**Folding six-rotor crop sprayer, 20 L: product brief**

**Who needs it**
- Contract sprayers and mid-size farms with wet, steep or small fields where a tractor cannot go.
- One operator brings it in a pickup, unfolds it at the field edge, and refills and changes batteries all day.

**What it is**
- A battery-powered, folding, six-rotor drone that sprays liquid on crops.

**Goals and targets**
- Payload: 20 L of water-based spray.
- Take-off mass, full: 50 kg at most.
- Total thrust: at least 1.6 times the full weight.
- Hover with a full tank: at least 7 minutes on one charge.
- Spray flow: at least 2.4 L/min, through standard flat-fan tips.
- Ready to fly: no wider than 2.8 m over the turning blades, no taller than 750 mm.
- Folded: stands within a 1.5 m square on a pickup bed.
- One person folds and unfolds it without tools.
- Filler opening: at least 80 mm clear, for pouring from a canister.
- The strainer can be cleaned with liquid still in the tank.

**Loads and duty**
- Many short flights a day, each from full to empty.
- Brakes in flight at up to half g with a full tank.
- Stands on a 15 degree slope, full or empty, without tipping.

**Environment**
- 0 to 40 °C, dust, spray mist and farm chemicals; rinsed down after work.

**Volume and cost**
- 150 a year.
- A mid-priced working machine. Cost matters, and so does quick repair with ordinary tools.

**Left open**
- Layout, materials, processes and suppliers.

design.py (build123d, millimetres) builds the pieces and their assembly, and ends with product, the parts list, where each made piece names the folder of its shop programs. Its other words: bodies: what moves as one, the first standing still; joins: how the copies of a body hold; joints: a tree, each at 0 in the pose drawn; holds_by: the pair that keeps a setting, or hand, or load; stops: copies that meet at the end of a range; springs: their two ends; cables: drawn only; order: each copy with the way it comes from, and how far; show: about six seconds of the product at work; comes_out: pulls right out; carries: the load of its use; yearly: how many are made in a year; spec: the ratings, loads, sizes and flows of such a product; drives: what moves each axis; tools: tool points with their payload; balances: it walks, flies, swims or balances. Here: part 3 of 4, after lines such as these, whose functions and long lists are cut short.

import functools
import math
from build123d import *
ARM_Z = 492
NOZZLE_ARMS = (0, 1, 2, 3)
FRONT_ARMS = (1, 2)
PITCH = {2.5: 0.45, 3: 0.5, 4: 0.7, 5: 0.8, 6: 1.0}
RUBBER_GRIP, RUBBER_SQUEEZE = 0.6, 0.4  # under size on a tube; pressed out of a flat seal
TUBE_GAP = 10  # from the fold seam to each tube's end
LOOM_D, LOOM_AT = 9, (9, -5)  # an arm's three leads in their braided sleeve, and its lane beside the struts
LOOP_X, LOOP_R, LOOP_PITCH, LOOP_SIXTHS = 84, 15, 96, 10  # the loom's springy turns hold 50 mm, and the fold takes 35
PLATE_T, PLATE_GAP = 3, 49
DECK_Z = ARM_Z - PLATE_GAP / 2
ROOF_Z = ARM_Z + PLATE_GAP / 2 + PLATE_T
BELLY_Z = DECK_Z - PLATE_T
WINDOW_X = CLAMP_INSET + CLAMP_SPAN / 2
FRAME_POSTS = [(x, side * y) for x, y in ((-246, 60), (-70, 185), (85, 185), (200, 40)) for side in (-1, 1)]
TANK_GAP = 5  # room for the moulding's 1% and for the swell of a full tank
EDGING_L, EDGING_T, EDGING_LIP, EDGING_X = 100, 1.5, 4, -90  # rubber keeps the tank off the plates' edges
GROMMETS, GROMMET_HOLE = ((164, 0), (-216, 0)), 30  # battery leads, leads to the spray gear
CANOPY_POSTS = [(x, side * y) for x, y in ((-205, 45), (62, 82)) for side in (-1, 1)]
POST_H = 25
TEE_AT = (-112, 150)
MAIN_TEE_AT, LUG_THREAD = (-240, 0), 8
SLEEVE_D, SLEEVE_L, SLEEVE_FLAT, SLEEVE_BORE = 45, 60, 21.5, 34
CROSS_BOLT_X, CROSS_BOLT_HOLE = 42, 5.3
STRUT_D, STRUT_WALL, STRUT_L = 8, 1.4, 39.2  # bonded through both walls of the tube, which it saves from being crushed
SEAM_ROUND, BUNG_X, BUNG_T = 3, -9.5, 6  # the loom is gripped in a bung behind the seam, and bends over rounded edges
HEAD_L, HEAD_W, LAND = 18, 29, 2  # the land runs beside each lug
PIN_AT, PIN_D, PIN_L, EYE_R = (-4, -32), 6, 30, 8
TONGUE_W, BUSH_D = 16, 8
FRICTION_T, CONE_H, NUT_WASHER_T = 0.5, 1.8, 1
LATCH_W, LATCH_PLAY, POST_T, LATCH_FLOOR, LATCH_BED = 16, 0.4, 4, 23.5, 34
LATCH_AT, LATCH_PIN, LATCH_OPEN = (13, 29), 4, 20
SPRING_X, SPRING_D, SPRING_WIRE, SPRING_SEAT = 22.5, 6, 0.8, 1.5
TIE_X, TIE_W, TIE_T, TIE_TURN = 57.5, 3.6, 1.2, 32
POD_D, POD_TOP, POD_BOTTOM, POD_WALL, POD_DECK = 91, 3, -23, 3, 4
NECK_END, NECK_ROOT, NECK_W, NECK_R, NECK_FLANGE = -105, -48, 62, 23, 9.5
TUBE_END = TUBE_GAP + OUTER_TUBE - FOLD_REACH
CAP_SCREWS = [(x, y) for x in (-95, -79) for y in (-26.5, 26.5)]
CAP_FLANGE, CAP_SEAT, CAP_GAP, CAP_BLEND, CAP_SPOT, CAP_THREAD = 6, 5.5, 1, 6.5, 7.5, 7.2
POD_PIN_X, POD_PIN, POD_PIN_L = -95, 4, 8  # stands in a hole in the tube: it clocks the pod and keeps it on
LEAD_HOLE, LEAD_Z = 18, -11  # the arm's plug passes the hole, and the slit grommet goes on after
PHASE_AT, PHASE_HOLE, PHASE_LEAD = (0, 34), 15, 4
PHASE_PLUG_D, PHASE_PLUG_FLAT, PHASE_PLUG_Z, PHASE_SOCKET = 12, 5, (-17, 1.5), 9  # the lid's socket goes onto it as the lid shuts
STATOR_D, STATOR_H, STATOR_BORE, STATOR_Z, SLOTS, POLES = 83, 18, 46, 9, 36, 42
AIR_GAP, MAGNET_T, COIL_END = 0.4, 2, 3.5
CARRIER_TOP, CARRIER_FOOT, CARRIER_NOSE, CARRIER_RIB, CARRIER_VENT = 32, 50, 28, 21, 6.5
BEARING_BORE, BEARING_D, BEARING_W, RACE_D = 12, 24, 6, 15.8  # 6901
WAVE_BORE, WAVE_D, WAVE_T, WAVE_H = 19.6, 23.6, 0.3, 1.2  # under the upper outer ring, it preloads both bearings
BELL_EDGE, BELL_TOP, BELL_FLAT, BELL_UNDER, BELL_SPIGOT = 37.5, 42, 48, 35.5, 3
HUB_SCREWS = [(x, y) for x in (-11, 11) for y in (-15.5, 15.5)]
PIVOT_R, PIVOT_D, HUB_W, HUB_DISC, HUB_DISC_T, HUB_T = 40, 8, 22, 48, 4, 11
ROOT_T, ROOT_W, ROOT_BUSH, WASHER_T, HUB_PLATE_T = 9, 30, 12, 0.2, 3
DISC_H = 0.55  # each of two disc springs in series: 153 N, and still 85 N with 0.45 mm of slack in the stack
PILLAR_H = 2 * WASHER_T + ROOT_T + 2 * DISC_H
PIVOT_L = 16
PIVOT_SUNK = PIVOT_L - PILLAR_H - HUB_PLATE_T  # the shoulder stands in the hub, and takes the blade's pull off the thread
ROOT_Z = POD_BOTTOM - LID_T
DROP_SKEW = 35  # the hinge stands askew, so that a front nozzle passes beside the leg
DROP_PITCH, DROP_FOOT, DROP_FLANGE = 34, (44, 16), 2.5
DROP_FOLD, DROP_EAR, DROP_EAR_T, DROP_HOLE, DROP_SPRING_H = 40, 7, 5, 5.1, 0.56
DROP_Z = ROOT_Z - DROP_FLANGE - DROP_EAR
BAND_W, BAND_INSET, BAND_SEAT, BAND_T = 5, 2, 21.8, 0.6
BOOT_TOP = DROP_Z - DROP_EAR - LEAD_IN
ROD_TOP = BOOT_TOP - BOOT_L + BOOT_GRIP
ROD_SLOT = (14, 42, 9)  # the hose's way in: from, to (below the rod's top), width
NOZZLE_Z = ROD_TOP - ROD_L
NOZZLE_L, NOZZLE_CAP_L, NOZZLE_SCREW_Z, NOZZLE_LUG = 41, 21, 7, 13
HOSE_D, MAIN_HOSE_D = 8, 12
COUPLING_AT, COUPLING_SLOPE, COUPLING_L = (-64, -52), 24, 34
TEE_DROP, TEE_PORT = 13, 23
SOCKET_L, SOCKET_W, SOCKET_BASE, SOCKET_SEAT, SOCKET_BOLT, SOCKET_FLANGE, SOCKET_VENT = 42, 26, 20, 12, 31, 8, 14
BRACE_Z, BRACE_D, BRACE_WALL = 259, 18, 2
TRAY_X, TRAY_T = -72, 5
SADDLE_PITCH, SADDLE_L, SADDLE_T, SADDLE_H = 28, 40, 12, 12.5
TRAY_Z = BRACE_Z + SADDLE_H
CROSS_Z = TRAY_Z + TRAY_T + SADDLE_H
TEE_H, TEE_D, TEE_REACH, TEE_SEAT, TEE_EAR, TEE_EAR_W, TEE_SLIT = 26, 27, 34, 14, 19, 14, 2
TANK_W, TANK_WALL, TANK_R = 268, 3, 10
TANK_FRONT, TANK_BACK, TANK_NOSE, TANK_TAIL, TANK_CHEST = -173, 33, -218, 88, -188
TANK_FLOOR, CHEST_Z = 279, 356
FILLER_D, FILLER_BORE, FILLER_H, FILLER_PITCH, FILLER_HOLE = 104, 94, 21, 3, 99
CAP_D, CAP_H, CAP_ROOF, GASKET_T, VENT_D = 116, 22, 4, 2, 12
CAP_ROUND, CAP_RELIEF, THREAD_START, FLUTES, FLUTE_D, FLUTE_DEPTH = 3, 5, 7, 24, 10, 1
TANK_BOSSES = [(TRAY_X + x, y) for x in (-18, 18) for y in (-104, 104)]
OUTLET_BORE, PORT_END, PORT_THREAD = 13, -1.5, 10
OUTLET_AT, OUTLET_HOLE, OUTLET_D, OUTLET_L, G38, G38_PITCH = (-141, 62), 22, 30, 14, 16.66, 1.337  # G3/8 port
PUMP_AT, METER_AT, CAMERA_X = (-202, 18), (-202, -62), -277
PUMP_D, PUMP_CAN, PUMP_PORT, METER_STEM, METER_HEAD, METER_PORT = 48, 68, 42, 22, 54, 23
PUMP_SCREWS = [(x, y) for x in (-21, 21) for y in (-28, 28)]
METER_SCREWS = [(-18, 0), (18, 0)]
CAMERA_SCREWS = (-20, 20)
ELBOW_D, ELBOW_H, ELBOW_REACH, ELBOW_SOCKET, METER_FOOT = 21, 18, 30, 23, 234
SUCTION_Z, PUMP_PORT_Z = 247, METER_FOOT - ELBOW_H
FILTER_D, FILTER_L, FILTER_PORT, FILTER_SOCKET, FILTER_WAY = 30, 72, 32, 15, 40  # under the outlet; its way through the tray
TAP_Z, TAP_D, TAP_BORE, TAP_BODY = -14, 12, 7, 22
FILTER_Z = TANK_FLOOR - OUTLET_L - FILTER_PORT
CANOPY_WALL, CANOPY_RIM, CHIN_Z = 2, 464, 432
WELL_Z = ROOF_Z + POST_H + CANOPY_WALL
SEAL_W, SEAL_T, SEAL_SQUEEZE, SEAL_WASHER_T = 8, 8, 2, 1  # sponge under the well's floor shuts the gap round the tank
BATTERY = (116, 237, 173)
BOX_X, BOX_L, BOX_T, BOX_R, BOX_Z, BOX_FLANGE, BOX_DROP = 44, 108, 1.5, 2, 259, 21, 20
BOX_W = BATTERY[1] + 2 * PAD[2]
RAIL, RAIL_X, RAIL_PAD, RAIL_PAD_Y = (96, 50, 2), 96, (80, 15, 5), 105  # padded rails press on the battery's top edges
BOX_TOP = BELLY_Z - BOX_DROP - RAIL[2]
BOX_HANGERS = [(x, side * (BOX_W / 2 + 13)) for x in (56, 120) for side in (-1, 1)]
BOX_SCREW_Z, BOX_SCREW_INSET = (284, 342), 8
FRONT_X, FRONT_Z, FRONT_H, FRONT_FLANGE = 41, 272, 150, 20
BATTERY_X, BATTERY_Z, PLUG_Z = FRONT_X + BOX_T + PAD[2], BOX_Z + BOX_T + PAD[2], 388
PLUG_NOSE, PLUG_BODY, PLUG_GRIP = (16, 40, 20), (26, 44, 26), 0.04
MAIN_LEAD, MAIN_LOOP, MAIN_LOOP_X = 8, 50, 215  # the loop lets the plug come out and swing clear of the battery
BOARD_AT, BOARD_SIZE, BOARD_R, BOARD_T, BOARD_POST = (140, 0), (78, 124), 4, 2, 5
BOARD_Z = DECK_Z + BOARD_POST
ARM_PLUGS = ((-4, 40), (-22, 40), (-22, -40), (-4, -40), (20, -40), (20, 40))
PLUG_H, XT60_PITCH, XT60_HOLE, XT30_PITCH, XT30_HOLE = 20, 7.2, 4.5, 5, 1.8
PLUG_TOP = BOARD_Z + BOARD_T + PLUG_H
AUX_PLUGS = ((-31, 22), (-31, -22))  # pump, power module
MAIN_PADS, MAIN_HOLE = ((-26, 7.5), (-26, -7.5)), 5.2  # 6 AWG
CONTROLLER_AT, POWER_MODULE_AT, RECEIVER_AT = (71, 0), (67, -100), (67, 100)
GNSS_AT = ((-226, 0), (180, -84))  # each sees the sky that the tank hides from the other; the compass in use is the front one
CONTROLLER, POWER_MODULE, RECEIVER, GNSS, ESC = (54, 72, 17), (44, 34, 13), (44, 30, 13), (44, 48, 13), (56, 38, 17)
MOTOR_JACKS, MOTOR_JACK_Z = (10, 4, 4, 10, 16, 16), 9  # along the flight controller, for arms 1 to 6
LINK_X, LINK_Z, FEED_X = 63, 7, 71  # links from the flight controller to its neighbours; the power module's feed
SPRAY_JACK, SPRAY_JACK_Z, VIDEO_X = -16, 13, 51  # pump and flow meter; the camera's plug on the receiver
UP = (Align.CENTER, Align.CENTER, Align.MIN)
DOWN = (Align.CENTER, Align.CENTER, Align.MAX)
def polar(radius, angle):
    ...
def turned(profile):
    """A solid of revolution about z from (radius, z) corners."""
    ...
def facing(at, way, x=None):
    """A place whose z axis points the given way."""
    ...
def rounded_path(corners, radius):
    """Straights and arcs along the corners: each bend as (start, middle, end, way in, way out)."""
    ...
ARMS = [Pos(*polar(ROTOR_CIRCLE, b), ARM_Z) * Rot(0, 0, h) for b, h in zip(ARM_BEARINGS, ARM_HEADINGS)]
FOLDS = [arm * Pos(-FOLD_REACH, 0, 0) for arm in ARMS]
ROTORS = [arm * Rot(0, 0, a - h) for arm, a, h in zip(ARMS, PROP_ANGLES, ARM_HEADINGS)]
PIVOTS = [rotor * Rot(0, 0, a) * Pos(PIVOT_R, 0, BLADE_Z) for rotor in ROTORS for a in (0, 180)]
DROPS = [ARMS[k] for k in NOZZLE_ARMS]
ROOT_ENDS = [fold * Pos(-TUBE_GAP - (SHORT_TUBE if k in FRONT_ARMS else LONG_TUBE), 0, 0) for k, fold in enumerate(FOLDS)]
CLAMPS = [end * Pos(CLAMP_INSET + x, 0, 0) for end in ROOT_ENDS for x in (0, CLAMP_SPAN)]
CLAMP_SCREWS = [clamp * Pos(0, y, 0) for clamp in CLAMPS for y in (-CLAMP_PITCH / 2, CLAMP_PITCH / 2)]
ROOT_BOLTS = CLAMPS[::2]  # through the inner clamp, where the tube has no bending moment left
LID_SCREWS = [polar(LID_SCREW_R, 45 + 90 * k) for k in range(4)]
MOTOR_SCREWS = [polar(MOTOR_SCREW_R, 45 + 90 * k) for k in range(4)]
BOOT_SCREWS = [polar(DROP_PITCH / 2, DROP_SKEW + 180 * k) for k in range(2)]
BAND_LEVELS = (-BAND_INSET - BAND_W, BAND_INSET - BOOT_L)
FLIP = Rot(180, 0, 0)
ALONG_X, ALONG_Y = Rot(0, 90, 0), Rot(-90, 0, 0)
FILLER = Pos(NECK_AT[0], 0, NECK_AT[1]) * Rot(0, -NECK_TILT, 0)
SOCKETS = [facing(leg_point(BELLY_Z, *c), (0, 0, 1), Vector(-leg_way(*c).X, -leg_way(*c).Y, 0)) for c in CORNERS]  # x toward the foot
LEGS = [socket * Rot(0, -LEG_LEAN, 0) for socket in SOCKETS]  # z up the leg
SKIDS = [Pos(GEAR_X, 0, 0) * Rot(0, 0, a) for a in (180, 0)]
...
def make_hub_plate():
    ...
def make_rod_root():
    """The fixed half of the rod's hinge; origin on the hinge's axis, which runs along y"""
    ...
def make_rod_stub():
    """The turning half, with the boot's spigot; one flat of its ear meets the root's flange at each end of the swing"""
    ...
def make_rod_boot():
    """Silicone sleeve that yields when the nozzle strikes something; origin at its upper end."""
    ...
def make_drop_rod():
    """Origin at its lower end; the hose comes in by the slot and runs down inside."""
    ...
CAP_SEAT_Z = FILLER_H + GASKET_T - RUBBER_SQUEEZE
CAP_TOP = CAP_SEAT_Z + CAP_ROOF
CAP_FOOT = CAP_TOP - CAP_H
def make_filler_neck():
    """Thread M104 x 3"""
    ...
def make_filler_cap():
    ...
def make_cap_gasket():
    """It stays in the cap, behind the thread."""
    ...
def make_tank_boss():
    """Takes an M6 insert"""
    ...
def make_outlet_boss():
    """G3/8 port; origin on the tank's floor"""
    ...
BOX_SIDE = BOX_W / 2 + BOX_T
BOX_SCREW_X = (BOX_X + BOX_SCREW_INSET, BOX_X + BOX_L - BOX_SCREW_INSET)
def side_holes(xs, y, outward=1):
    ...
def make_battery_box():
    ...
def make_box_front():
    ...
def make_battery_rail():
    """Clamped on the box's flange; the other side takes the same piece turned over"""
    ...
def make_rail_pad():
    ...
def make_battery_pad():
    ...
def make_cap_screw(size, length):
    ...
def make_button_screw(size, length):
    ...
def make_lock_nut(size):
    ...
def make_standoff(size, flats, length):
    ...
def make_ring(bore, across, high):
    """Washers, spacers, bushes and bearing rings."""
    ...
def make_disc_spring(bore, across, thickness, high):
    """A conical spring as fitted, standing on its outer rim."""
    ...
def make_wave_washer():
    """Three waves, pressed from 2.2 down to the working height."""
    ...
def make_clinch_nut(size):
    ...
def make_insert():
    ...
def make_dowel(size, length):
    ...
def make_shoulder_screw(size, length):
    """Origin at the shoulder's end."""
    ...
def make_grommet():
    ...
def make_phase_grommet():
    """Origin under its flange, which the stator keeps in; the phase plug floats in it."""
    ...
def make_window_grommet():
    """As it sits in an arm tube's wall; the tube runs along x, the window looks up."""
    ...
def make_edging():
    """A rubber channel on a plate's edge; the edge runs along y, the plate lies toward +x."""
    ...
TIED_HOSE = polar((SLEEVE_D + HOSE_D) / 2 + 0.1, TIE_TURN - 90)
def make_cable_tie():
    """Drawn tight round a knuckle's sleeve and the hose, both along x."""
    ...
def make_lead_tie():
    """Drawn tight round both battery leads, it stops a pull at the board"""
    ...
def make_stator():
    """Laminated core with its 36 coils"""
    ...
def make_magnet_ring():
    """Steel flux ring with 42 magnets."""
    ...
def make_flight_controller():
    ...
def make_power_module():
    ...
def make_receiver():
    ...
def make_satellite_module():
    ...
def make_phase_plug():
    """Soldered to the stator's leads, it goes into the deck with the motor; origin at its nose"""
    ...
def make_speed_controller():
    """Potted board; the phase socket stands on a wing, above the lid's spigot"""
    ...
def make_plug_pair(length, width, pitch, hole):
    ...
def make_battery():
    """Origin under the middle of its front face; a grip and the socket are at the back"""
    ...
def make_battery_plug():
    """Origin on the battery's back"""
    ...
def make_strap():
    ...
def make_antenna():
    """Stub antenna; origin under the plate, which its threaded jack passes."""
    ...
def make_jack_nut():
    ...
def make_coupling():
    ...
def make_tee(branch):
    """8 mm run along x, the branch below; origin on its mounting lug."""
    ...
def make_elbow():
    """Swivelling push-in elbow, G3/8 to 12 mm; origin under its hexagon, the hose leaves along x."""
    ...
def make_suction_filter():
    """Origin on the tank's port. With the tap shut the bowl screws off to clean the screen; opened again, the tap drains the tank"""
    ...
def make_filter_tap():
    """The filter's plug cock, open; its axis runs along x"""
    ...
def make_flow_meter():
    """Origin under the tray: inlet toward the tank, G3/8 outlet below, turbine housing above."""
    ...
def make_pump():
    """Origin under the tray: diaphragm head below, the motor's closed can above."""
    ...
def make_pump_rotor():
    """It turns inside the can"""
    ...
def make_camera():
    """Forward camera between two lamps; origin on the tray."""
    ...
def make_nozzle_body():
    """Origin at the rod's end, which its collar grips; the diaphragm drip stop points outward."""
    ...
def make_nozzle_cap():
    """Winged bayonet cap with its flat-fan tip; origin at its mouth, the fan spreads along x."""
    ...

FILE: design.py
def make_vent():
    """Elbow breather for the filler cap; origin on the cap's top."""
    spout = Pos(-9, 0, 9) * ALONG_X
    with BuildPart() as vent:
        add(turned([(0, -7), (VENT_D / 2, -7), (VENT_D / 2, 0), (9, 0), (9, 3), (5.5, 3), (5.5, 9), (0, 9)]))
        add(spout * turned([(0, 0), (5, 0), (6, 1), (6, 25), (5, 26), (0, 26)]))
        with Locations((0, 0, 9)):
            Cylinder(2, 20, align=DOWN, mode=Mode.SUBTRACT)
        with Locations(spout * Pos(0, 0, 6)):
            Cylinder(2.5, 30, align=UP, mode=Mode.SUBTRACT)
    return vent.part


# ---- Assembly

def at(places, *moves):
    """Each of the moves, made from each of the places."""
    return [place * move for place in places for move in moves]


def level(points, z, turn=Pos()):
    return [Pos(x, y, z) * turn for x, y in points]


ACROSS = Rot(0, 0, 90)  # x across the line of flight
PIN_PLACE = Pos(PIN_AT[0], 0, PIN_AT[1]) * ALONG_Y
SIDES = [1 if arm.position.Y > 0 else -1 for arm in ARMS]
LOOM_LANES = [(-side * LOOM_AT[0], LOOM_AT[1]) for side in SIDES]  # on the side toward the tail
BUNGS = [fold * facing((BUNG_X, 0, 0), (1, 0, 0), (0, *lane)) for fold, lane in zip(FOLDS, LOOM_LANES)]
DROP_HINGES = at(DROPS, Pos(0, 0, DROP_Z) * Rot(0, 0, DROP_SKEW))
DROP_PINS, DROP_CHEEK = at(DROP_HINGES, ALONG_Y), FRICTION_T / 2 + DROP_EAR_T
NOZZLE_FOLDS = [FOLDS[k] for k in NOZZLE_ARMS]
HOSE_SIDES = (-1, -1, 1, 1)
TIES = [fold * Pos(TIE_X, 0, 0) * Rot(0, 0, 90 - 90 * side) for fold, side in zip(NOZZLE_FOLDS, HOSE_SIDES)]
KNUCKLE_BOLTS = at(FOLDS, Pos(-CROSS_BOLT_X, 0, 0), Pos(CROSS_BOLT_X, 0, 0))
COUPLINGS = at(DROPS, Pos(COUPLING_AT[0], 0, COUPLING_AT[1]) * Rot(0, COUPLING_SLOPE, 0))
OUTLET = Pos(*OUTLET_AT, TANK_FLOOR)
FILTER = OUTLET * Pos(0, 0, -OUTLET_L)
EDGES = [Pos(TANK_BACK + TANK_GAP, 0), Pos(TANK_CHEST - TANK_GAP, 0) * Rot(0, 0, 180),
         *(Pos(EDGING_X, s * (TANK_W / 2 + TANK_GAP)) * Rot(0, 0, 90 * s) for s in (-1, 1))]
PADS = [Pos(BOX_X + BOX_L / 2, 0, BOX_Z + BOX_T), facing((FRONT_X + BOX_T, 0, 350), (1, 0, 0), (0, 0, 1)),
        *(facing((BOX_X + BOX_L / 2, s * BOX_W / 2, 350), (0, -s, 0), (1, 0, 0)) for s in (-1, 1))]
on_board = lambda points: [(BOARD_AT[0] + x, BOARD_AT[1] + y) for x, y in points]

if __name__ == "__main__":
    def put(piece, places):
        return [place * piece for place in places]

    assembly = Compound(children=[
        *put(make_lower_plate(), [Pos(0, 0, BELLY_Z)]),  # Lower plate
        *put(make_upper_plate(), [Pos(0, 0, ROOF_Z - PLATE_T)]),  # Upper plate
        *put(make_clamp_base(), at(CLAMPS, FLIP)),  # Clamp base
        *put(make_clamp_cap(), CLAMPS),  # Clamp cap
        *put(make_button_screw(4, 10), at(CLAMP_SCREWS, Pos(0, 0, BELLY_Z - ARM_Z) * FLIP)),  # Base screw
        *put(make_button_screw(4, 35), at(CLAMP_SCREWS, Pos(0, 0, ROOF_Z - ARM_Z))),  # Clamp screw
        *put(make_cap_screw(5, 60), at(ROOT_BOLTS, Pos(0, 0, ROOF_Z - ARM_Z))),  # Root bolt
        *put(make_clinch_nut(5), at(ROOT_BOLTS, Pos(0, 0, BELLY_Z - ARM_Z) * FLIP)),  # Root nut
        *put(make_frame_post(), level(FRAME_POSTS, DECK_Z)),  # Frame post
        *put(make_button_screw(4, 10), level(FRAME_POSTS, BELLY_Z, FLIP) + level(FRAME_POSTS, ROOF_Z)),  # Frame screw
        *put(make_edging(), at([Pos(0, 0, BELLY_Z), Pos(0, 0, ROOF_Z - PLATE_T)], *EDGES)),  # Edging
        *put(make_grommet(), level(GROMMETS, BELLY_Z)),  # Grommet
        *put(make_canopy(), [Pos()]),  # Canopy
        *put(make_standoff(4, 7, POST_H), level(CANOPY_POSTS, ROOF_Z)),  # Canopy post
        *put(make_button_screw(4, 10), level(CANOPY_POSTS, ROOF_Z - PLATE_T, FLIP)),  # Post screw
        *put(make_ring(4.1, 9, SEAL_WASHER_T), level(CANOPY_POSTS, WELL_Z)),  # Canopy washer
        *put(make_button_screw(4, 10), level(CANOPY_POSTS, WELL_Z + SEAL_WASHER_T)),  # Canopy screw
        *put(make_tank_seal(), [Pos(0, 0, WELL_Z - CANOPY_WALL - SEAL_T)]),  # Tank seal

        *put(make_long_tube(), [end for k, end in enumerate(ROOT_ENDS) if k not in FRONT_ARMS]),  # Long tube
        *put(make_short_tube(), [ROOT_ENDS[k] for k in FRONT_ARMS]),  # Short tube
        *put(make_window_grommet(), at(ROOT_ENDS, *(Pos(WINDOW_X, 0, 0) * Rot(a, 0, 0) for a in (90, -90)))),  # Window grommet
        *put(make_outer_tube(), at(FOLDS, Pos(TUBE_GAP, 0, 0))),  # Outer tube
        *put(make_inner_knuckle(), FOLDS),  # Inner knuckle
        *put(make_outer_knuckle(), FOLDS),  # Outer knuckle
        *put(make_ring(PIN_D, BUSH_D, 6), at(FOLDS, PIN_PLACE * Pos(0, 0, -TONGUE_W / 2), PIN_PLACE * Pos(0, 0, TONGUE_W / 2 - 6))),  # Fold bush
        *put(make_ring(PIN_D + 0.2, 2 * EYE_R, FRICTION_T), at(FOLDS, *(PIN_PLACE * Pos(0, 0, y) for y in (-TONGUE_W / 2 - FRICTION_T, TONGUE_W / 2)))),  # Friction washer
        *put(make_shoulder_screw(PIN_D, PIN_L), at(FOLDS, PIN_PLACE * Pos(0, 0, HEAD_W / 2 + CONE_H - PIN_L))),  # Fold pin
        *put(make_disc_spring(6.4, 14, 1.5, CONE_H), at(FOLDS, PIN_PLACE * Pos(0, 0, HEAD_W / 2))),  # Fold spring
        *put(make_ring(5.3, 10, NUT_WASHER_T), at(FOLDS, PIN_PLACE * FLIP * Pos(0, 0, HEAD_W / 2))),  # Fold washer
        *put(make_lock_nut(5), at(FOLDS, PIN_PLACE * FLIP * Pos(0, 0, HEAD_W / 2 + NUT_WASHER_T))),  # Fold nut
        *put(make_loom_bung(), BUNGS),  # Loom bung
        *put(make_latch(), FOLDS),  # Latch
        *put(make_dowel(LATCH_PIN, 24), at(FOLDS, Pos(LATCH_AT[0], -12, LATCH_AT[1]) * ALONG_Y)),  # Latch pin
        *put(make_latch_spring(), at(FOLDS, Pos(SPRING_X, 0, LATCH_FLOOR - SPRING_SEAT))),  # Latch spring
        *put(make_bolt_strut(), at(KNUCKLE_BOLTS, Pos(0, 0, -STRUT_L / 2))),  # Bolt strut
        *put(make_button_screw(5, 50), at(KNUCKLE_BOLTS, Pos(0, 0, SLEEVE_FLAT))),  # Knuckle bolt
        *put(make_lock_nut(5), at(KNUCKLE_BOLTS, Pos(0, 0, -SLEEVE_FLAT) * FLIP)),  # Knuckle nut
        *put(make_cable_tie(), TIES),  # Hose tie

        *put(make_motor_mount(), ARMS),  # Motor mount
        *put(make_mount_cap(), ARMS),  # Mount cap
        *put(make_cap_screw(4, 12), at(ARMS, *level(CAP_SCREWS, CAP_SEAT))),  # Mount screw
        *put(make_dowel(POD_PIN, POD_PIN_L), at(ARMS, Pos(POD_PIN_X, 0, -NECK_R))),  # Pod pin
        *put(make_ring(BUNG_HOLE, LEAD_HOLE + RUBBER_GRIP, 9), at(ARMS, Pos(TUBE_END, 0, LEAD_Z) * ALONG_X)),  # Lead grommet
        *put(make_phase_grommet(), at(ARMS, Pos(*PHASE_AT, POD_TOP))),  # Phase grommet
        *put(make_phase_plug(), at(ARMS, Pos(*PHASE_AT, PHASE_PLUG_Z[0]))),  # Phase plug
        *put(make_pod_lid(), at(ARMS, Pos(0, 0, ROOT_Z))),  # Pod lid
        *put(make_button_screw(3, 10), at(ARMS, *level(LID_SCREWS, ROOT_Z, FLIP))),  # Lid screw
        *put(make_speed_controller(), at(ARMS, Pos(0, 0, POD_BOTTOM))),  # Speed controller
        *put(make_stator_carrier(), ARMS),  # Stator carrier
        *put(make_cap_screw(4, 12), at(ARMS, *level(MOTOR_SCREWS, POD_TOP - POD_DECK, FLIP))),  # Motor screw
        *put(make_stator(), ARMS),  # Stator
        *put(make_ring(RACE_D + 0.6, BEARING_D, BEARING_W), at(ARMS, Pos(0, 0, POD_TOP), Pos(0, 0, UPPER_SEAT))),  # Bearing outer ring
        *put(make_ring(BEARING_BORE, RACE_D, BEARING_W), at(ROTORS, Pos(0, 0, POD_TOP), Pos(0, 0, UPPER_SEAT))),  # Bearing inner ring
        *put(make_wave_washer(), at(ARMS, Pos(0, 0, UPPER_SEAT - WAVE_H))),  # Wave washer
        *put(make_bearing_spacer(), at(ROTORS, Pos(0, 0, LOWER_SEAT))),  # Bearing spacer
        *put(make_bell_spacer(), at(ROTORS, Pos(0, 0, CARRIER_TOP))),  # Bell spacer
        *put(make_rotor_shaft(), ROTORS),  # Rotor shaft
        *put(make_ring(5.3, 15, 1), at(ROTORS, Pos(0, 0, POD_TOP - 1))),  # Shaft washer
        *put(make_button_screw(5, 12), at(ROTORS, Pos(0, 0, POD_TOP - 1) * FLIP)),  # Shaft screw
        *put(make_bell(), ROTORS),  # Bell
        *put(make_magnet_ring(), ROTORS),  # Magnet ring
        *put(make_prop_hub(), at(ROTORS, Pos(0, 0, BELL_TOP))),  # Propeller hub
        *put(make_cap_screw(4, 10), at(ROTORS, *level(HUB_SCREWS, BELL_TOP + HUB_DISC_T))),  # Hub screw
        *put(make_hub_plate(), at(ROTORS, Pos(0, 0, BELL_TOP + HUB_T + PILLAR_H))),  # Hub plate
        *put(make_button_screw(4, 10), at(ROTORS, Pos(0, 0, BELL_TOP + HUB_T + PILLAR_H + HUB_PLATE_T))),  # Plate screw
        *put(make_shoulder_screw(PIVOT_D, PIVOT_L), at(PIVOTS, Pos(0, 0, -ROOT_T / 2 - WASHER_T - PIVOT_SUNK))),  # Pivot screw
        *put(make_ring(8.4, 20, WASHER_T), at(PIVOTS, Pos(0, 0, -ROOT_T / 2 - WASHER_T))),  # Blade washer
        *put(make_ring(8.4, 20, WASHER_T), at(PIVOTS, Pos(0, 0, ROOT_T / 2))),  # Spring shim
        *put(make_disc_spring(8.2, 16, 0.4, DISC_H), at(PIVOTS, Pos(0, 0, ROOT_T / 2 + WASHER_T), Pos(0, 0, ROOT_T / 2 + WASHER_T + 2 * DISC_H) * FLIP)),  # Disc spring
        *put(make_blade_bush(), at(PIVOTS, Pos(0, 0, -ROOT_T / 2))),  # Blade bush
        *put(make_blade_cw(), [p for k, p in enumerate(PIVOTS) if k // 2 % 2 == 0]),  # Blade CW
        *put(make_blade_ccw(), [p for k, p in enumerate(PIVOTS) if k // 2 % 2 == 1]),  # Blade CCW

        *put(make_rod_root(), DROP_HINGES),  # Rod root
        *put(make_button_screw(3, 6), at(DROPS, *level(BOOT_SCREWS, ROOT_Z - DROP_FLANGE, FLIP))),  # Boot screw
        *put(make_rod_stub(), DROP_HINGES),  # Rod stub
        *put(make_ring(5.3, 12, FRICTION_T), at(DROP_PINS, Pos(0, 0, -FRICTION_T / 2))),  # Drop washer
        *put(make_button_screw(5, 20), at(DROP_PINS, FLIP * Pos(0, 0, DROP_CHEEK))),  # Drop screw
        *put(make_disc_spring(5.2, 10, 0.5, DROP_SPRING_H), at(DROP_PINS, Pos(0, 0, DROP_CHEEK))),  # Drop spring
        *put(make_lock_nut(5), at(DROP_PINS, Pos(0, 0, DROP_CHEEK + DROP_SPRING_H))),  # Drop nut
        *put(make_rod_boot(), at(DROPS, Pos(0, 0, BOOT_TOP))),  # Rod boot
        *put(make_ring(BAND_SEAT - RUBBER_SQUEEZE, BAND_SEAT - RUBBER_SQUEEZE + 2 * BAND_T, BAND_W), at(DROPS, *(Pos(0, 0, BOOT_TOP + z) for z in BAND_LEVELS))),  # Boot band
        *put(make_drop_rod(), at(DROPS, Pos(0, 0, NOZZLE_Z))),  # Drop rod
        *put(make_nozzle_body(), at(DROPS, Pos(0, 0, NOZZLE_Z))),  # Nozzle body
        *put(make_button_screw(2.5, 8), at(DROPS, Pos(0, NOZZLE_LUG, NOZZLE_Z + NOZZLE_SCREW_Z) * ALONG_Y)),  # Nozzle screw
        *put(make_nozzle_cap(), level(plan(DROPS), ARM_Z + NOZZLE_Z - NOZZLE_L, ACROSS)),  # Nozzle cap
        *put(make_coupling(), COUPLINGS),  # Hose coupling
        *put(make_tee(MAIN_HOSE_D), level(TEE_HOLES[:1], BELLY_Z, ACROSS)),  # Main tee
        *put(make_tee(HOSE_D), level(TEE_HOLES[1:], BELLY_Z)),  # Side tee
        *put(make_button_screw(3, 10), level(TEE_HOLES, DECK_Z)),  # Tee screw

        *put(make_skid(), SKIDS),  # Skid
        *put(make_foot(), foot_places()),  # Foot
        *put(make_side_brace(), at(SKIDS, Pos(0, BRACE_Y, BRACE_Z))),  # Side brace
        *put(make_cross_tube(), [Pos(CROSS_X, TEE_SEAT - CROSS_Y, CROSS_Z) * ALONG_Y]),  # Cross tube
        *put(make_leg_clamp(), TEES),  # Leg clamp
        *put(make_cap_screw(4, 14), at(TEES, Pos(-TEE_EAR, TEE_EAR_W / 2, 0) * ALONG_Y)),  # Pinch screw
        *put(make_leg_socket(), SOCKETS),  # Leg socket
        *put(make_button_screw(4, 35), at(LEGS, Pos(0, SOCKET_W / 2, -SOCKET_BOLT) * ALONG_Y)),  # Leg bolt
        *put(make_lock_nut(4), at(LEGS, Pos(0, -SOCKET_W / 2, -SOCKET_BOLT) * Rot(90, 0, 0))),  # Leg nut
        *put(make_clinch_nut(4), at(SOCKET_HOLES, Pos(0, 0, PLATE_T))),  # Socket nut
        *put(make_button_screw(4, 14), at(SOCKET_HOLES, Pos(0, 0, -SOCKET_FLANGE) * FLIP)),  # Socket screw
        *put(make_tray(), [Pos(0, 0, TRAY_Z)]),  # Tank tray
        *put(make_saddle(), at(SADDLES, Pos(), FLIP)),  # Saddle
        *put(make_button_screw(4, 40), SADDLE_SCREWS),  # Saddle screw
        *put(make_lock_nut(4), at(SADDLE_SCREWS, Pos(0, 0, -TRAY_T - 2 * SADDLE_H) * FLIP)),  # Saddle nut

        *put(make_tank(), [Pos()]),  # Tank
        *put(make_filler_neck(), [FILLER]),  # Filler neck
        *put(make_filler_cap(), [FILLER]),  # Filler cap
        *put(make_cap_gasket(), [FILLER * Pos(0, 0, CAP_SEAT_Z - GASKET_T)]),  # Cap gasket
        *put(make_vent(), [FILLER * Pos(0, 0, CAP_TOP)]),  # Vent
        *put(make_tank_boss(), level(TANK_BOSSES, TRAY_Z + TRAY_T)),  # Tank boss
        *put(make_insert(), level(TANK_BOSSES, TRAY_Z + TRAY_T, FLIP)),  # Tank insert
        *put(make_cap_screw(6, 12), level(TANK_BOSSES, TRAY_Z, FLIP)),  # Tank screw
        *put(make_outlet_boss(), [OUTLET]),  # Outlet boss
        *put(make_suction_filter(), [FILTER]),  # Suction filter
        *put(make_filter_tap(), [FILTER * Pos(0, 0, TAP_Z)]),  # Filter tap
        *put(make_flow_meter(), [Pos(*METER_AT, TRAY_Z)]),  # Flow meter
        *put(make_elbow(), [Pos(*METER_AT, METER_FOOT) * ACROSS * FLIP]),  # Meter elbow
        *put(make_pump(), [Pos(*PUMP_AT, TRAY_Z)]),  # Pump
        *put(make_pump_rotor(), [Pos(*PUMP_AT, TRAY_Z)]),  # Pump rotor
        *put(make_button_screw(4, 12), level(PUMP_HOLES + METER_HOLES, TRAY_Z + TRAY_T)),  # Pump screw
        *put(make_camera(), [Pos(CAMERA_X, 0, TRAY_Z + TRAY_T)]),  # Camera
        *put(make_button_screw(4, 10), level(CAMERA_HOLES, TRAY_Z, FLIP)),  # Camera screw

        *put(make_battery_box(), [Pos()]),  # Battery box
        *put(make_box_front(), [Pos()]),  # Box front
        *put(make_clinch_nut(4), side_holes(BOX_SCREW_X, BOX_W / 2, -1) + level(BOX_HANGERS, BOX_TOP - BOX_T, FLIP)),  # Clinch nut
        *put(make_button_screw(4, 6), side_holes(BOX_SCREW_X, BOX_SIDE + BOX_T)),  # Box screw
        *put(make_battery_rail(), [Pos(0, 0, BOX_TOP + RAIL[2]) * FLIP, Pos(0, 0, BOX_TOP)]),  # Battery rail
        *put(make_rail_pad(), [Pos(RAIL_X, side * RAIL_PAD_Y, BOX_TOP) for side in (-1, 1)]),  # Rail pad
        *put(make_ring(4.3, 8, BOX_DROP), level(BOX_HANGERS, BOX_TOP + RAIL[2])),  # Box spacer
        *put(make_button_screw(4, 30), level(BOX_HANGERS, DECK_Z)),  # Hanger screw
        *put(make_battery_pad(), PADS),  # Battery pad
        *put(make_battery(), [Pos(BATTERY_X, 0, BATTERY_Z)]),  # Battery
        *put(make_strap(), [Pos(0, 0, z) for z in BOX_SCREW_Z]),  # Battery strap
        *put(make_battery_plug(), [Pos(BATTERY_X + BATTERY[0], 0, PLUG_Z)]),  # Battery plug

        *put(make_board(), [Pos(*BOARD_AT, BOARD_Z)]),  # Distribution board
        *put(make_standoff(3, 5.5, BOARD_POST), level(BOARD_SCREWS, DECK_Z)),  # Board post
        *put(make_button_screw(3, 14), level(BOARD_SCREWS, BELLY_Z, FLIP)),  # Board screw
        *put(make_standoff(3, 5.5, 2.4), level(BOARD_SCREWS, BOARD_Z + BOARD_T)),  # Board nut
        *put(make_lead_tie(), [Pos(*GROMMETS[0], BOARD_Z + BOARD_T)]),  # Lead tie
        *put(make_plug_pair(15.5, 8, XT60_PITCH, XT60_HOLE), [Pos(x, y, BOARD_Z + BOARD_T) * Rot(0, 0, 180 * (y > 0)) for x, y in on_board(ARM_PLUGS)]),  # Arm plug
        *put(make_plug_pair(10.2, 5.2, XT30_PITCH, XT30_HOLE), level(on_board(AUX_PLUGS), BOARD_Z + BOARD_T)),  # Small plug
        *put(make_flight_controller(), [Pos(*CONTROLLER_AT, DECK_Z)]),  # Flight controller
        *put(make_power_module(), [Pos(*POWER_MODULE_AT, DECK_Z)]),  # Power module
        *put(make_receiver(), [Pos(*RECEIVER_AT, DECK_Z)]),  # Receiver
        *put(make_satellite_module(), level(GNSS_AT, ROOF_Z)),  # Satellite module
        *put(make_antenna(), level(ANTENNAS, BELLY_Z)),  # Antenna
        *put(make_jack_nut(), level(ANTENNAS, DECK_Z)),  # Antenna nut
    ])


# ---- Cables and hoses
# 44.4 V, 135 A in hover, 360 A peak: battery with its 400 A fuse > anti-spark plug (the only hard isolator) > 6 AWG pair > board.
# 44.4 V, 22.5 A each, 60 A peak: board > XT60 > 12 AWG pair, from the fold's bung onward in a braided loom > 80 A speed controller, set to draw at most 60 A.
# Phases, 35 A in hover, 69 A peak: speed controller > three-pole plug > 12 AWG leads > stator, whose back-EMF is 33 V at 4000 rpm.
# 44.4 V, 1.5 A: board > 5 A fuse > XT30 > pump (driver inside). 44.4 V, 0.5 A: board > 2 A fuse > XT30 > power module.
# 5 V, 4 A: power module > flight controller > receiver > camera; flight controller > both satellite modules and flow meter.
# Each 5 V outlet has a resettable fuse, so that a short outside the frame leaves the flight controller running.
# Signals: controller outputs 1 to 6 > speed controllers, output 7 > pump; flow meter > pulse input; camera > receiver's video input.
# The receiver is a two-way air unit: sticks come in, and video, flow, voltage and status go back to the pilot by the same antennas.
# There are no brakes, encoders or stop button: the transmitter disarms the motors.
# Liquid: tank > tap > suction filter > flow meter > pump > 12 mm hose > three tees > 8 mm hoses > drip stops > nozzles.

def spot(place, x=0, y=0, z=0):
    return (place * Pos(x, y, z)).position


def vector(v):
    return [round(c, 3) for c in Vector(v)]


def way(place, x=0, y=0, z=0):
    return vector((spot(place, x, y, z) - place.position).normalized())


def cable(size, finish, corners, arm=None, hangs=False):
    """Laid along the corners with bends of three diameters; what lies beyond an arm's fold moves with that arm."""
    corners = [Vector(c) for c in corners]
    points = [(corners[0], (corners[1] - corners[0]).normalized())]
    for start, _, end, way_in, way_out in rounded_path(corners, 3.1 * size):
        points += [(start, way_in), (end, way_out)] if (end - start).length > 0.01 else [(end, way_out)]
    points.append((corners[-1], (corners[-1] - corners[-2]).normalized()))

    def body(point):
        if arm is None or (point - FOLDS[arm].position).dot(Vector(way(FOLDS[arm], x=1))) <= 0:
            return "frame"
        return f"rod {arm + 1}" if hangs and point.Z < ARM_Z + ROD_TOP - ROD_SLOT[0] else f"arm {arm + 1}"

    return {"d": size, "finish": finish, "through": [[body(p), vector(p), vector(d)] for p, d in points]}


def controller_jack(x, side, z):
    """Straight out of one of the flight controller's plugs."""
    return [(CONTROLLER_AT[0] + x, side * (CONTROLLER[1] / 2 + out), DECK_Z + z) for out in (0, 10)]

def arm_leads(k):
    """Plus, minus and signal, one above the other, from the tail into the tube's window and to the bung; from there as one loom to the pod."""
    side, end, fold, pod = SIDES[k], ROOT_ENDS[k], FOLDS[k], ARMS[k]
    px, py = on_board(ARM_PLUGS)[k]
    window, (lane, lane_z) = WINDOW_X, LOOM_LANES[k]
    side_y = abs(spot(ROOT_ENDS[0], window).Y)
    leads = []
    for size, finish, z, pole in ((4, "red rubber", 4.2, 1), (4, "black rubber", 0, -1), (2.4, "white plastic", -3.4, 0)):
        high, low = PLUG_TOP + (16.5 + 2.1 * pole if k in NOZZLE_ARMS else 31 + 4.5 * pole), ARM_Z + z
        if pole:
            y = py + side * pole * -XT60_PITCH / 2
            start = [(px, y, PLUG_TOP), (px, y, high)]
        else:
            x = CONTROLLER_AT[0] + MOTOR_JACKS[k]
            start = [*controller_jack(MOTOR_JACKS[k], side, MOTOR_JACK_Z), (x, side * 62, low)]
        if k in FRONT_ARMS:
            run = [(72, side * 72, high - 6 if pole else low), (56, side * (side_y - 4), low),
                   (-60, side * (side_y - 4), low), (-140, side * 184, low),
                   spot(end, window, -side * 38, z), spot(end, window, lane, z)]
        elif k in NOZZLE_ARMS:
            run = [(80, side * 78, high - 6 if pole else low), (64, side * (side_y + 3), low), spot(end, window + 3, lane, z)]
        else:
            run = [*([] if pole else [(140, side * 62, low)]), spot(end, window, -side * 42, z), spot(end, window, lane, z)]
        y, z = (lane - side * pole * size / 2, lane_z + 1) if pole else (lane, lane_z - 2.6)
        outward = [spot(fold, -CROSS_BOLT_X - 20, y, z), spot(fold, BUNG_X, y, z)]
        leads.append(cable(size, finish, start + (run if pole or k not in NOZZLE_ARMS else run[1:]) + outward))
    loop = [spot(fold, LOOP_X + LOOP_PITCH * j / 6, *polar(LOOP_R, 90 + side * (60 - 60 * j))) for j in range(LOOP_SIXTHS)]
    leads.append(cable(LOOM_D, "black fabric", [*(spot(fold, x, lane, lane_z) for x in (BUNG_X, TUBE_GAP, CROSS_BOLT_X + 18)), *loop,
                                                spot(fold, LOOP_X + LOOP_PITCH * LOOP_SIXTHS / 6 + 10, side * 3, -9),
                                                spot(pod, POD_PIN_X + 28, 0, LEAD_Z), spot(pod, -ESC[0] / 2, 0, LEAD_Z)], k))
    for x, y in (polar(0.6 * PHASE_LEAD, 120 * j) for j in range(3)):
        leads.append(cable(PHASE_LEAD, "black rubber",
                           [spot(pod, PHASE_AT[0] + x, PHASE_AT[1] + y, z) for z in (PHASE_PLUG_Z[1], STATOR_Z - COIL_END)], k))
    return leads


def arm_hose(n):
    """From a side tee under the arm to the coupling, and from there down the rod to the nozzle."""
    k, clip, under = NOZZLE_ARMS[n], HOSE_SIDES[n] * TIED_HOSE[0], TIED_HOSE[1]
    fold, pod, side = FOLDS[k], ARMS[k], SIDES[k]
    tee = Vector(TEE_AT[0], side * TEE_AT[1], BELLY_Z - TEE_DROP)
    if k in FRONT_ARMS:
        start = [tee - (0, 0, TEE_PORT - 12), tee - (0, 0, 50), (-170, side * 200, 414)]
    else:
        start = [tee + (TEE_PORT - 12, 0, 0), tee + (42, 0, 0), (-34, side * 215, 450)]
    first = start + [spot(fold, -45, 2.1 * clip, -36), spot(fold, 8, 2.1 * clip, -32),
                     spot(fold, 42, clip, under), spot(fold, 90, clip, under),
                     spot(fold, 270, 0, -33), spot(COUPLINGS[n], -42), spot(COUPLINGS[n], 12 - COUPLING_L / 2)]
    second = [spot(COUPLINGS[n], COUPLING_L / 2 - 12), spot(COUPLINGS[n], 27),
              spot(pod, 0, 0, ROD_TOP - ROD_SLOT[1] + 5), spot(pod, 0, 0, NOZZLE_Z)]
    return [cable(HOSE_D, "clear", first, k), cable(HOSE_D, "clear", second, k, hangs=True)]


def frame_cables():
    tail, nose = GROMMETS
    (pump_x, pump_y), (power_x, power_y) = on_board(AUX_PLUGS)
    top, main, floor = DECK_Z + CONTROLLER[2], BELLY_Z - TEE_DROP, DECK_Z + 2.2

    def forward(side, y, drop):
        """Along the lower plate beside the tank, under the side arm, and down through the nose grommet."""
        x, z = nose[0] + drop[0], top + 8 + (y - 162) * 0.8
        return [(48, side * 64, z - 4), (44, side * 124, z - 6), (44, side * y, floor), (-120, side * y, floor), (-148, side * 149, z),
                (-198, side * 96, z), (x, side * 30, z), (x, drop[1], z), (x, drop[1], 400)]

    def to_pump(dx):
        x, y, z = PUMP_AT[0] + dx, PUMP_AT[1] + PUMP_D, TRAY_Z + 20
        return [(x, y, 380), (x, y, z), (x, PUMP_AT[1] + math.sqrt((PUMP_D / 2) ** 2 - dx ** 2), z)]

    # Battery, pump and power module
    back, face, leads = BATTERY_X + BATTERY[0] + PLUG_BODY[0], BOARD_Z + BOARD_T, []
    for pole, (pad_x, pad_y), finish in zip((1, -1), on_board(MAIN_PADS), ("red rubber", "black rubber")):
        y, arch = pole * XT30_PITCH / 2, face + 30
        loop = [(back, PLUG_Z), (MAIN_LOOP_X, PLUG_Z), (MAIN_LOOP_X, PLUG_Z + MAIN_LOOP),
                (tail[0], PLUG_Z + MAIN_LOOP), (tail[0], arch), (pad_x, arch), (pad_x, face)]
        leads += [cable(MAIN_LEAD, finish, [(x, pad_y, z) for x, z in loop]),
                  cable(2.4, finish, [(pump_x, pump_y + y, PLUG_TOP), (pump_x, pump_y + y, PLUG_TOP + 10),
                                      *forward(1, 162 + y, (y, 6)), *to_pump(y)]),
                  cable(2.4, finish, [(power_x, power_y + y, PLUG_TOP), (power_x, power_y + y, PLUG_TOP + 10 + pole), (FEED_X + y, -58, PLUG_TOP + pole),
                                      (FEED_X + y, -70, DECK_Z + LINK_Z),
                                      (FEED_X + y, POWER_MODULE_AT[1] + POWER_MODULE[1] / 2, DECK_Z + LINK_Z)])]

    # From the flight controller to power module, receiver, pump, flow meter and satellite modules; from the receiver to the camera
    for side, (_, y), module in ((-1, POWER_MODULE_AT, POWER_MODULE), (1, RECEIVER_AT, RECEIVER)):
        leads.append(cable(3, "grey plastic", [(LINK_X, end, DECK_Z + LINK_Z)
                                               for end in (side * CONTROLLER[1] / 2, y - side * module[1] / 2)]))
    over, hatch, (front, rear) = ROOF_Z + LINK_Z, CONTROLLER_AT[0] + 10, GNSS_AT
    video = [(VIDEO_X, RECEIVER_AT[1] + RECEIVER[1] / 2 + out, DECK_Z + LINK_Z) for out in (0, 30)]
    leads += [cable(2.4, "white plastic", [*controller_jack(SPRAY_JACK, 1, SPRAY_JACK_Z), *forward(1, 169, (6, 3)), *to_pump(6)]),
              cable(3, "black rubber", [*controller_jack(SPRAY_JACK, -1, SPRAY_JACK_Z), *forward(-1, 160, (3, -5)),
                                        (*METER_AT, 375), (*METER_AT, TRAY_Z + METER_HEAD + 21)]),
              cable(3, "black rubber", [*video, (VIDEO_X, 174, floor), *forward(1, 174, (-4, -5))[3:],
                                        (CAMERA_X + 4, -15, 345), (CAMERA_X + 4, -15, TRAY_Z + TRAY_T + 32)]),
              cable(3, "black rubber", [(hatch, 20, top), (hatch, 20, over), (76, 150, over),
                                        (40, 166, over), (-140, 160, over), (front[0] + 6, 80, over),
                                        (front[0], 40, over), (front[0], front[1] + GNSS[1] / 2, over)]),
              cable(3, "black rubber", [(hatch, -20, top), (hatch, -20, over), (rear[0], -20, over), (rear[0], rear[1] + GNSS[1] / 2, over)])]

    # Antennas
    rx, ry, tip = RECEIVER_AT[0] + 14, RECEIVER_AT[1], DECK_Z + RECEIVER[2]
    starts = ([(rx - 8, ry, tip), (rx - 8, ry, top + 20), (rx - 8, 30, top + 20), (rx - 8, -50, top + 20), (84, -90, top + 22)], [(rx, ry, tip), (rx, ry, top + 6)])
    for side, start, antenna in zip((-1, 1), starts, ANTENNAS):
        leads.append(cable(1.8, "black rubber", [*start, (80, side * 150, top + 6),
                                                 (125, side * 178, top), (*antenna, top), (*antenna, BELLY_Z + 7)]))

    # Suction line, pressure line, and the two branches to the side tees
    (ox, oy), (mx, my), seat = OUTLET_AT, METER_AT, ELBOW_REACH - ELBOW_SOCKET
    hoses = [cable(MAIN_HOSE_D, "clear", [(ox, oy - ELBOW_REACH + FILTER_SOCKET, FILTER_Z), (ox, oy - ELBOW_REACH - 12, FILTER_Z),
                                          (ox, my, SUCTION_Z), (mx + METER_PORT - 10, my, SUCTION_Z)]),
             cable(MAIN_HOSE_D, "clear", [(mx, my + seat, PUMP_PORT_Z), (PUMP_AT[0], PUMP_AT[1] - PUMP_PORT + 15, PUMP_PORT_Z)]),
             cable(MAIN_HOSE_D, "clear",
                   [(PUMP_AT[0], PUMP_AT[1] + PUMP_PORT - 15, PUMP_PORT_Z), (PUMP_AT[0], 104, PUMP_PORT_Z), (PUMP_AT[0], 104, 335),
                                          (*MAIN_TEE_AT, 395), (*MAIN_TEE_AT, main - TEE_PORT + 12)])]
    hoses += [cable(HOSE_D, "clear", [(MAIN_TEE_AT[0], s * (TEE_PORT - 12), main),
                                      (MAIN_TEE_AT[0], s * 70, main), (-165, s * 140, main), (-148, s * TEE_AT[1], main),
                                      (TEE_AT[0] - TEE_PORT + 12, s * TEE_AT[1], main)]) for s in (-1, 1)]
    return leads + hoses


# ---- Product

def named(piece, *numbers):
    return [f"{piece}-{n}" for n in numbers]


def every(piece, count):
    return named(piece, *range(1, count + 1))


def of_arm(piece, k, each=1):
    return named(piece, *range(k * each + 1, (k + 1) * each + 1))


def one(piece, k):
    return f"{piece}-{k + 1}"


def inner_tube(k):
    return one("Short tube", FRONT_ARMS.index(k)) if k in FRONT_ARMS else one("Long tube", [j for j in range(6) if j not in FRONT_ARMS].index(k))


def blades(k):
    return of_arm("Blade CCW" if k % 2 else "Blade CW", k // 2, 2)


def made(name, material, finish, **more):
    return {name: {"folder": name.lower().replace(" ", "_"), "material": material, "finish": finish, **more}}


def thread(male, size, start, end, pitch=None):
    return {"male": male, "d": size, "pitch": pitch or PITCH[size], "from": list(start), "to": list(end)}


def unit(name, material, finish, grams, *threads, **more):
    return {"bought": name, "material": material, "finish": finish, "grams": grams,
            **({"threads": list(threads)} if threads else {}), **more}


ALLOY, ANODISED, BLACK, MATT = "aluminium 6061-T6", "black anodised", "#17181a paint", "#1b1b1d plastic"
PIECES = {}
for name in ("Lower plate", "Upper plate", "Clamp base", "Clamp cap", "Inner knuckle", "Outer knuckle",
             "Latch", "Motor mount", "Mount cap", "Pod lid", "Stator carrier", "Bell",
             "Propeller hub", "Hub plate", "Drop rod", "Rod root", "Rod stub", "Leg clamp", "Leg socket", "Tank tray", "Saddle",
             "Long tube", "Short tube", "Outer tube", "Cross tube", "Frame post", "Bolt strut"):
    PIECES |= made(name, ALLOY, ANODISED)
for name in ("Rotor shaft", "Bearing spacer", "Bell spacer", "Blade bush"):
    PIECES |= made(name, "stainless steel 303", "stainless steel")
for name in ("Tank", "Tank boss", "Outlet boss"):
    PIECES |= made(name, "HDPE", "#f3f4f2 plastic")
for name in ("Blade CW", "Blade CCW"):
    PIECES |= made(name, "PA6-GF30", "#474c54 plastic")
for name in ("Battery box", "Box front", "Battery rail"):
    PIECES |= made(name, "aluminium 5052-H32", BLACK)
PIECES |= made("Canopy", "ABS", "#f0303a plastic") | made("Foot", "rubber EPDM", "#5c5f5c rubber")
PIECES |= made("Skid", ALLOY, BLACK) | made("Side brace", ALLOY, BLACK)
PIECES |= made("Filler neck", "HDPE", "#f3f4f2 plastic",
               threads=[thread(True, FILLER_D, (0, 0, THREAD_START), (0, 0, FILLER_H), FILLER_PITCH)])
PIECES |= made("Filler cap", "PP", "#159be8 plastic",
               threads=[thread(False, FILLER_D, (0, 0, CAP_FOOT), (0, 0, CAP_SEAT_Z - CAP_RELIEF), FILLER_PITCH)])
PIECES |= made("Cap gasket", "rubber EPDM", "black rubber") | made("Rod boot", "silicone", "black rubber")
PIECES |= made("Battery pad", "foam", "black foam") | made("Loom bung", "rubber EPDM", "black rubber")
PIECES |= made("Latch spring", "stainless steel 304", "stainless steel") | made("Distribution board", "FR4", "black plastic")
# Screws and nuts are stainless A2-70, mostly black; those in metal threads without a lock nut go in with medium threadlocker
FASTENERS = {"ISO7380 M2.5x8": ("Nozzle screw",), "ISO7380 M3x6": ("Boot screw",), "ISO7380 M3x10": ("Lid screw", "Tee screw"),
             "ISO7380 M3x14": ("Board screw",), "ISO7380 M4x6": ("Box screw",),
             "ISO7380 M4x10": ("Base screw", "Frame screw", "Post screw", "Canopy screw", "Plate screw", "Camera screw"),
             "ISO7380 M4x12": ("Pump screw",), "ISO7380 M4x14": ("Socket screw",), "ISO7380 M4x30": ("Hanger screw",),
             "ISO7380 M4x35": ("Clamp screw", "Leg bolt"), "ISO7380 M4x40": ("Saddle screw",),
             "ISO7380 M5x12": ("Shaft screw",), "ISO7380 M5x20": ("Drop screw",), "ISO7380 M5x50": ("Knuckle bolt",),
             "ISO4762 M4x10": ("Hub screw",), "ISO4762 M4x12": ("Mount screw", "Motor screw"),
             "ISO4762 M4x14": ("Pinch screw",), "ISO4762 M5x60": ("Root bolt",),
             "ISO4762 M6x12": ("Tank screw",), "ISO4032 M3": ("Board nut",), "ISO7089 M5": ("Fold washer",),
             "ISO10511 M4": ("Saddle nut", "Leg nut"), "ISO7040 M5": ("Knuckle nut", "Fold nut", "Drop nut")}
BRIGHT = ("Hub screw", "Mount screw", "Nozzle screw", "Box screw", "Board nut")
PIECES |= {name: {"bought": size, "material": "stainless steel 304", "finish": "stainless steel" if name in BRIGHT else "blackened steel"}
           for size, names in FASTENERS.items() for name in names}
PIECES |= {name: {"bought": "BEARING 6901"} for name in ("Bearing outer ring", "Bearing inner ring")}  # sealed on both sides
PIECES |= {"Tank insert": {"bought": "INSERT M6x8"}, "Clinch nut": {"bought": "CLINCH M4"},
           "Socket nut": {"bought": "CLINCH M4"}, "Root nut": {"bought": "CLINCH M5"}}
MOTOR = "brushless outrunner motor 8318 kit, 120 KV, 36N42P, 44.4 V 3000 W"
PUMP = "diaphragm pump with enclosed brushless motor and driver, 44.4 V 60 W, 5 L/min, 4 bar"
SUCTION = "suction filter, 50 mesh, with screw-off bowl and friction shut-off tap, G3/8 to 12 mm tube"
NOZZLE = "spray nozzle with diaphragm drip stop and flat-fan tip 110-015"  # its thread is a brass insert
TIE = "black nylon cable tie, 3.6 wide, tail cut off"
PIECES |= {
    "Stator": unit(MOTOR, "electrical steel and copper", "copper", 380),
    "Magnet ring": unit(MOTOR, "steel and NdFeB", BLACK, 155),
    "Speed controller": unit("potted FOC speed controller 44.4 V 80 A", "aluminium and epoxy", MATT, 65),
    "Phase plug": unit("keyed three-pole motor plug with 3.5 mm contacts, 60 A, 90 A for 30 s", "pa6 and brass", "#e8b820 plastic", 5),
    "Pivot screw": unit("shoulder screw 8 x 16, M6, ISO 7379, 12.9, black zinc flake", "alloy steel 12.9",
                        "blackened steel", 13.5, thread(True, 6, (0, 0, -2.6), (0, 0, -11))),
    "Fold pin": unit("shoulder screw 6 x 30, M5, ISO 7379, 12.9, black zinc flake", "alloy steel 12.9",
                     "blackened steel", 10.4, thread(True, 5, (0, 0, -2.4), (0, 0, -9.5))),
    "Fold spring": unit("conical spring washer DIN 6796, 6.4 x 14 x 1.5, 2.0 free", "stainless steel 301", "blackened steel", 1.4),
    "Friction washer": unit("self-adhesive fibre friction washer 6.2 x 16 x 0.5", "phenolic laminate", MATT, 0.1),
    "Drop washer": unit("self-adhesive fibre friction washer 5.3 x 12 x 0.5", "phenolic laminate", MATT, 0.1),
    "Drop spring": unit("disc spring DIN 2093 A, 10 x 5.2 x 0.5, 325 N", "stainless steel 301", "blackened steel", 0.22, flexible=True),
    "Wave washer": unit("wave spring washer for bearing 6901, 23.6 x 19.6 x 0.3, 35 N", "stainless steel 301",
                        "stainless steel", 0.32, flexible=True),
    "Pod pin": unit("hardened dowel pin 4 m6 x 8, stainless C1, ISO 8734", "stainless steel 420, 50 HRC", "ground steel", 0.8),
    "Blade washer": unit("ptfe washer 8.4 x 20 x 0.2", "PTFE", MATT, 0.1),
    "Spring shim": unit("shim ring 8.4 x 20 x 0.2", "stainless steel 301", "stainless steel", 0.4),
    "Disc spring": unit("disc spring DIN 2093 C, 16 x 8.2 x 0.4, 154 N", "stainless steel 301", "stainless steel", 0.47, flexible=True),
    "Lead grommet": unit("slit rubber sleeve grommet for an 18 mm hole, 9 long", "rubber", "black rubber", 2.3, flexible=True),
    "Shaft washer": unit("large washer ISO7093 M5, 15 x 1", "stainless steel 304", "stainless steel", 1.2),
    "Latch pin": unit("hardened dowel pin 4 m6 x 24, stainless C1, ISO 8734", "stainless steel 420, 50 HRC", "ground steel", 2.4),
    "Phase grommet": unit("flanged rubber sleeve grommet for a 15 mm hole, bore 11.4", "rubber", "black rubber", 0.8, flexible=True),
    "Window grommet": unit("thin-walled rubber grommet for a 20 mm hole, 20 x 17, 1.5 mm panel",
                           "rubber", "black rubber", 1.2, flexible=True),
    "Edging": unit("rubber edge channel for a 3 mm panel, cut 100 long", "rubber EPDM", "black rubber", 2.4, flexible=True),
    "Tank seal": unit("self-adhesive closed-cell EPDM sponge strip 8 x 8, cut 930 long", "foam", "black foam", 9),
    "Canopy washer": unit("nylon sealing washer 4.1 x 9 x 1", "pa6", MATT, 0.1),
    "Rail pad": unit("self-adhesive foam tape with a slip film, 15 x 5, cut 80 long", "foam", "black foam", 0.7),
    "Lead tie": unit(TIE, "pa6", MATT, 0.4, flexible=True),
    "Fold bush": unit("wrapped composite bush 6 x 8 x 6", "mild steel strip with sintered bronze and PTFE lining", "tin-plated steel", 1),
    "Hose tie": unit(TIE, "pa6", MATT, 0.9, flexible=True),
    "Grommet": unit("rubber grommet for a 30 mm hole, 30 x 24, 3 mm panel", "rubber", "black rubber", 3.3, flexible=True),
    "Canopy post": unit("hexagon standoff M4 x 25, female-female, 7 across flats", "aluminium",
                        "#b02020 paint", 2, thread(False, 4, (0, 0, 0), (0, 0, POST_H))),
    "Board post": unit("brass board spacer M3 x 5, tapped through", "brass", "brass", 0.8, thread(False, 3, (0, 0, 0), (0, 0, BOARD_POST))),
    "Box spacer": unit("aluminium round spacer M4 x 20, plain, outside 8", "aluminium", BLACK, 2),
    "Boot band": unit("stepless hose clamp band 22 mm", "stainless steel", "blackened steel", 1.5, flexible=True),
    "Nozzle body": unit(NOZZLE, "acetal", MATT, 32, thread(False, 2.5, (0, 7.4, NOZZLE_SCREW_Z), (0, 4.4, NOZZLE_SCREW_Z))),
    "Nozzle cap": unit(NOZZLE, "acetal", "#0f9d62 plastic", 8),
    "Hose coupling": unit("push-in straight coupling, 8 mm tube, 10 bar", "pbt", "#1c2038 plastic", 6),
    "Main tee": unit("push-in reducing tee 12 to 8 mm with mounting lug, 10 bar", "pbt",
                     MATT, 16, thread(False, 3, (0, 0, 0), (0, 0, -LUG_THREAD))),
    "Side tee": unit("push-in tee 8 mm with mounting lug, 10 bar", "pbt", MATT, 12, thread(False, 3, (0, 0, 0), (0, 0, -LUG_THREAD))),
    "Meter elbow": unit("push-in elbow G3/8, 12 mm tube, swivelling, 10 bar", "pbt and brass", "#2a6fc0 plastic", 39,
                        thread(True, G38, (0, 0, 0), (0, 0, -8), G38_PITCH)),
    "Suction filter": unit(SUCTION, "PP", MATT, 42, thread(True, G38, (0, 0, 0), (0, 0, 8), G38_PITCH)),
    "Filter tap": unit(SUCTION, "PP", MATT, 3),
    "Vent": unit("elbow tank breather M12 x 1.5", "PP", "#f3f4f2 plastic", 4, thread(True, VENT_D, (0, 0, 0), (0, 0, -7), 1.5)),
    "Flow meter": unit("turbine flow meter 0.3 to 6 L/min, 5 V", "acetal", "#f3f4f2 plastic", 65,
                       *(thread(False, 4, (x, y, 0), (x, y, -LUG_THREAD)) for x, y in METER_SCREWS),
                       thread(False, G38, (0, 0, METER_FOOT - TRAY_Z), (0, 0, METER_FOOT - TRAY_Z + PORT_THREAD), G38_PITCH)),
    "Pump": unit(PUMP, "PP and aluminium", MATT, 310, *(thread(False, 4, (x, y, 0), (x, y, -LUG_THREAD)) for x, y in PUMP_SCREWS)),
    "Pump rotor": unit(PUMP, "steel and NdFeB", BLACK, 80),
    "Camera": unit("forward camera with two LED lamps, 5 V 4 W", "aluminium", "aluminium", 75,
                   *(thread(False, 4, (0, y, 0), (0, y, 8)) for y in CAMERA_SCREWS)),
    "Battery": unit("hard-case battery pack 12S 44.4 V 22 Ah with 400 A fuse, protection board and thermistor",
                    "lithium polymer in ABS", MATT, 6300),
    "Battery strap": unit("hook-and-loop battery strap, 25 mm webbing", "fabric", "black fabric", 12, flexible=True),
    "Battery plug": unit("anti-spark battery plug with 10 mm contacts, 200 A, 400 A for 10 s", "pa6 and brass", MATT, 55),
    "Arm plug": unit("XT60 plug and board socket, 60 A", "pa6 and brass", "#e8b820 plastic", 7),
    "Small plug": unit("XT30 plug and board socket, 30 A", "pa6 and brass", "#e8b820 plastic", 2),
    "Flight controller": unit("sealed flight controller with gyroscopes, accelerometers, barometer and fused outlets, 5 V 3 W", "aluminium", "#3a3d42 paint", 87),
    "Power module": unit("potted power module 44.4 V to 5 V 4 A, with voltage sensing", "aluminium", MATT, 40),
    "Receiver": unit("sealed 2.4 GHz air unit for control, telemetry and video, 5 V 4 W", "aluminium", MATT, 40),
    "Satellite module": unit("sealed satellite receiver with compass, 5 V 1 W", "ABS", MATT, 35),
    "Antenna": unit("2.4 GHz stub antenna with bulkhead jack", "TPE and brass", MATT, 8, thread(True, 6, (0, 0, 0), (0, 0, 7), 0.75)),
    "Antenna nut": unit("bulkhead jack nut M6 x 0.75", "brass", "brass", 0.6, thread(False, 6, (0, 0, 0), (0, 0, 2.5), 0.75)),
}

ABOVE, BELOW = [0, 0, 1], [0, 0, -1]


def step(copies, source=None, travel=40, **more):
    copies = [copies] if isinstance(copies, str) else copies
    return {"put": copies, **({"from": list(source), "travel": travel} if source else {}), **more}
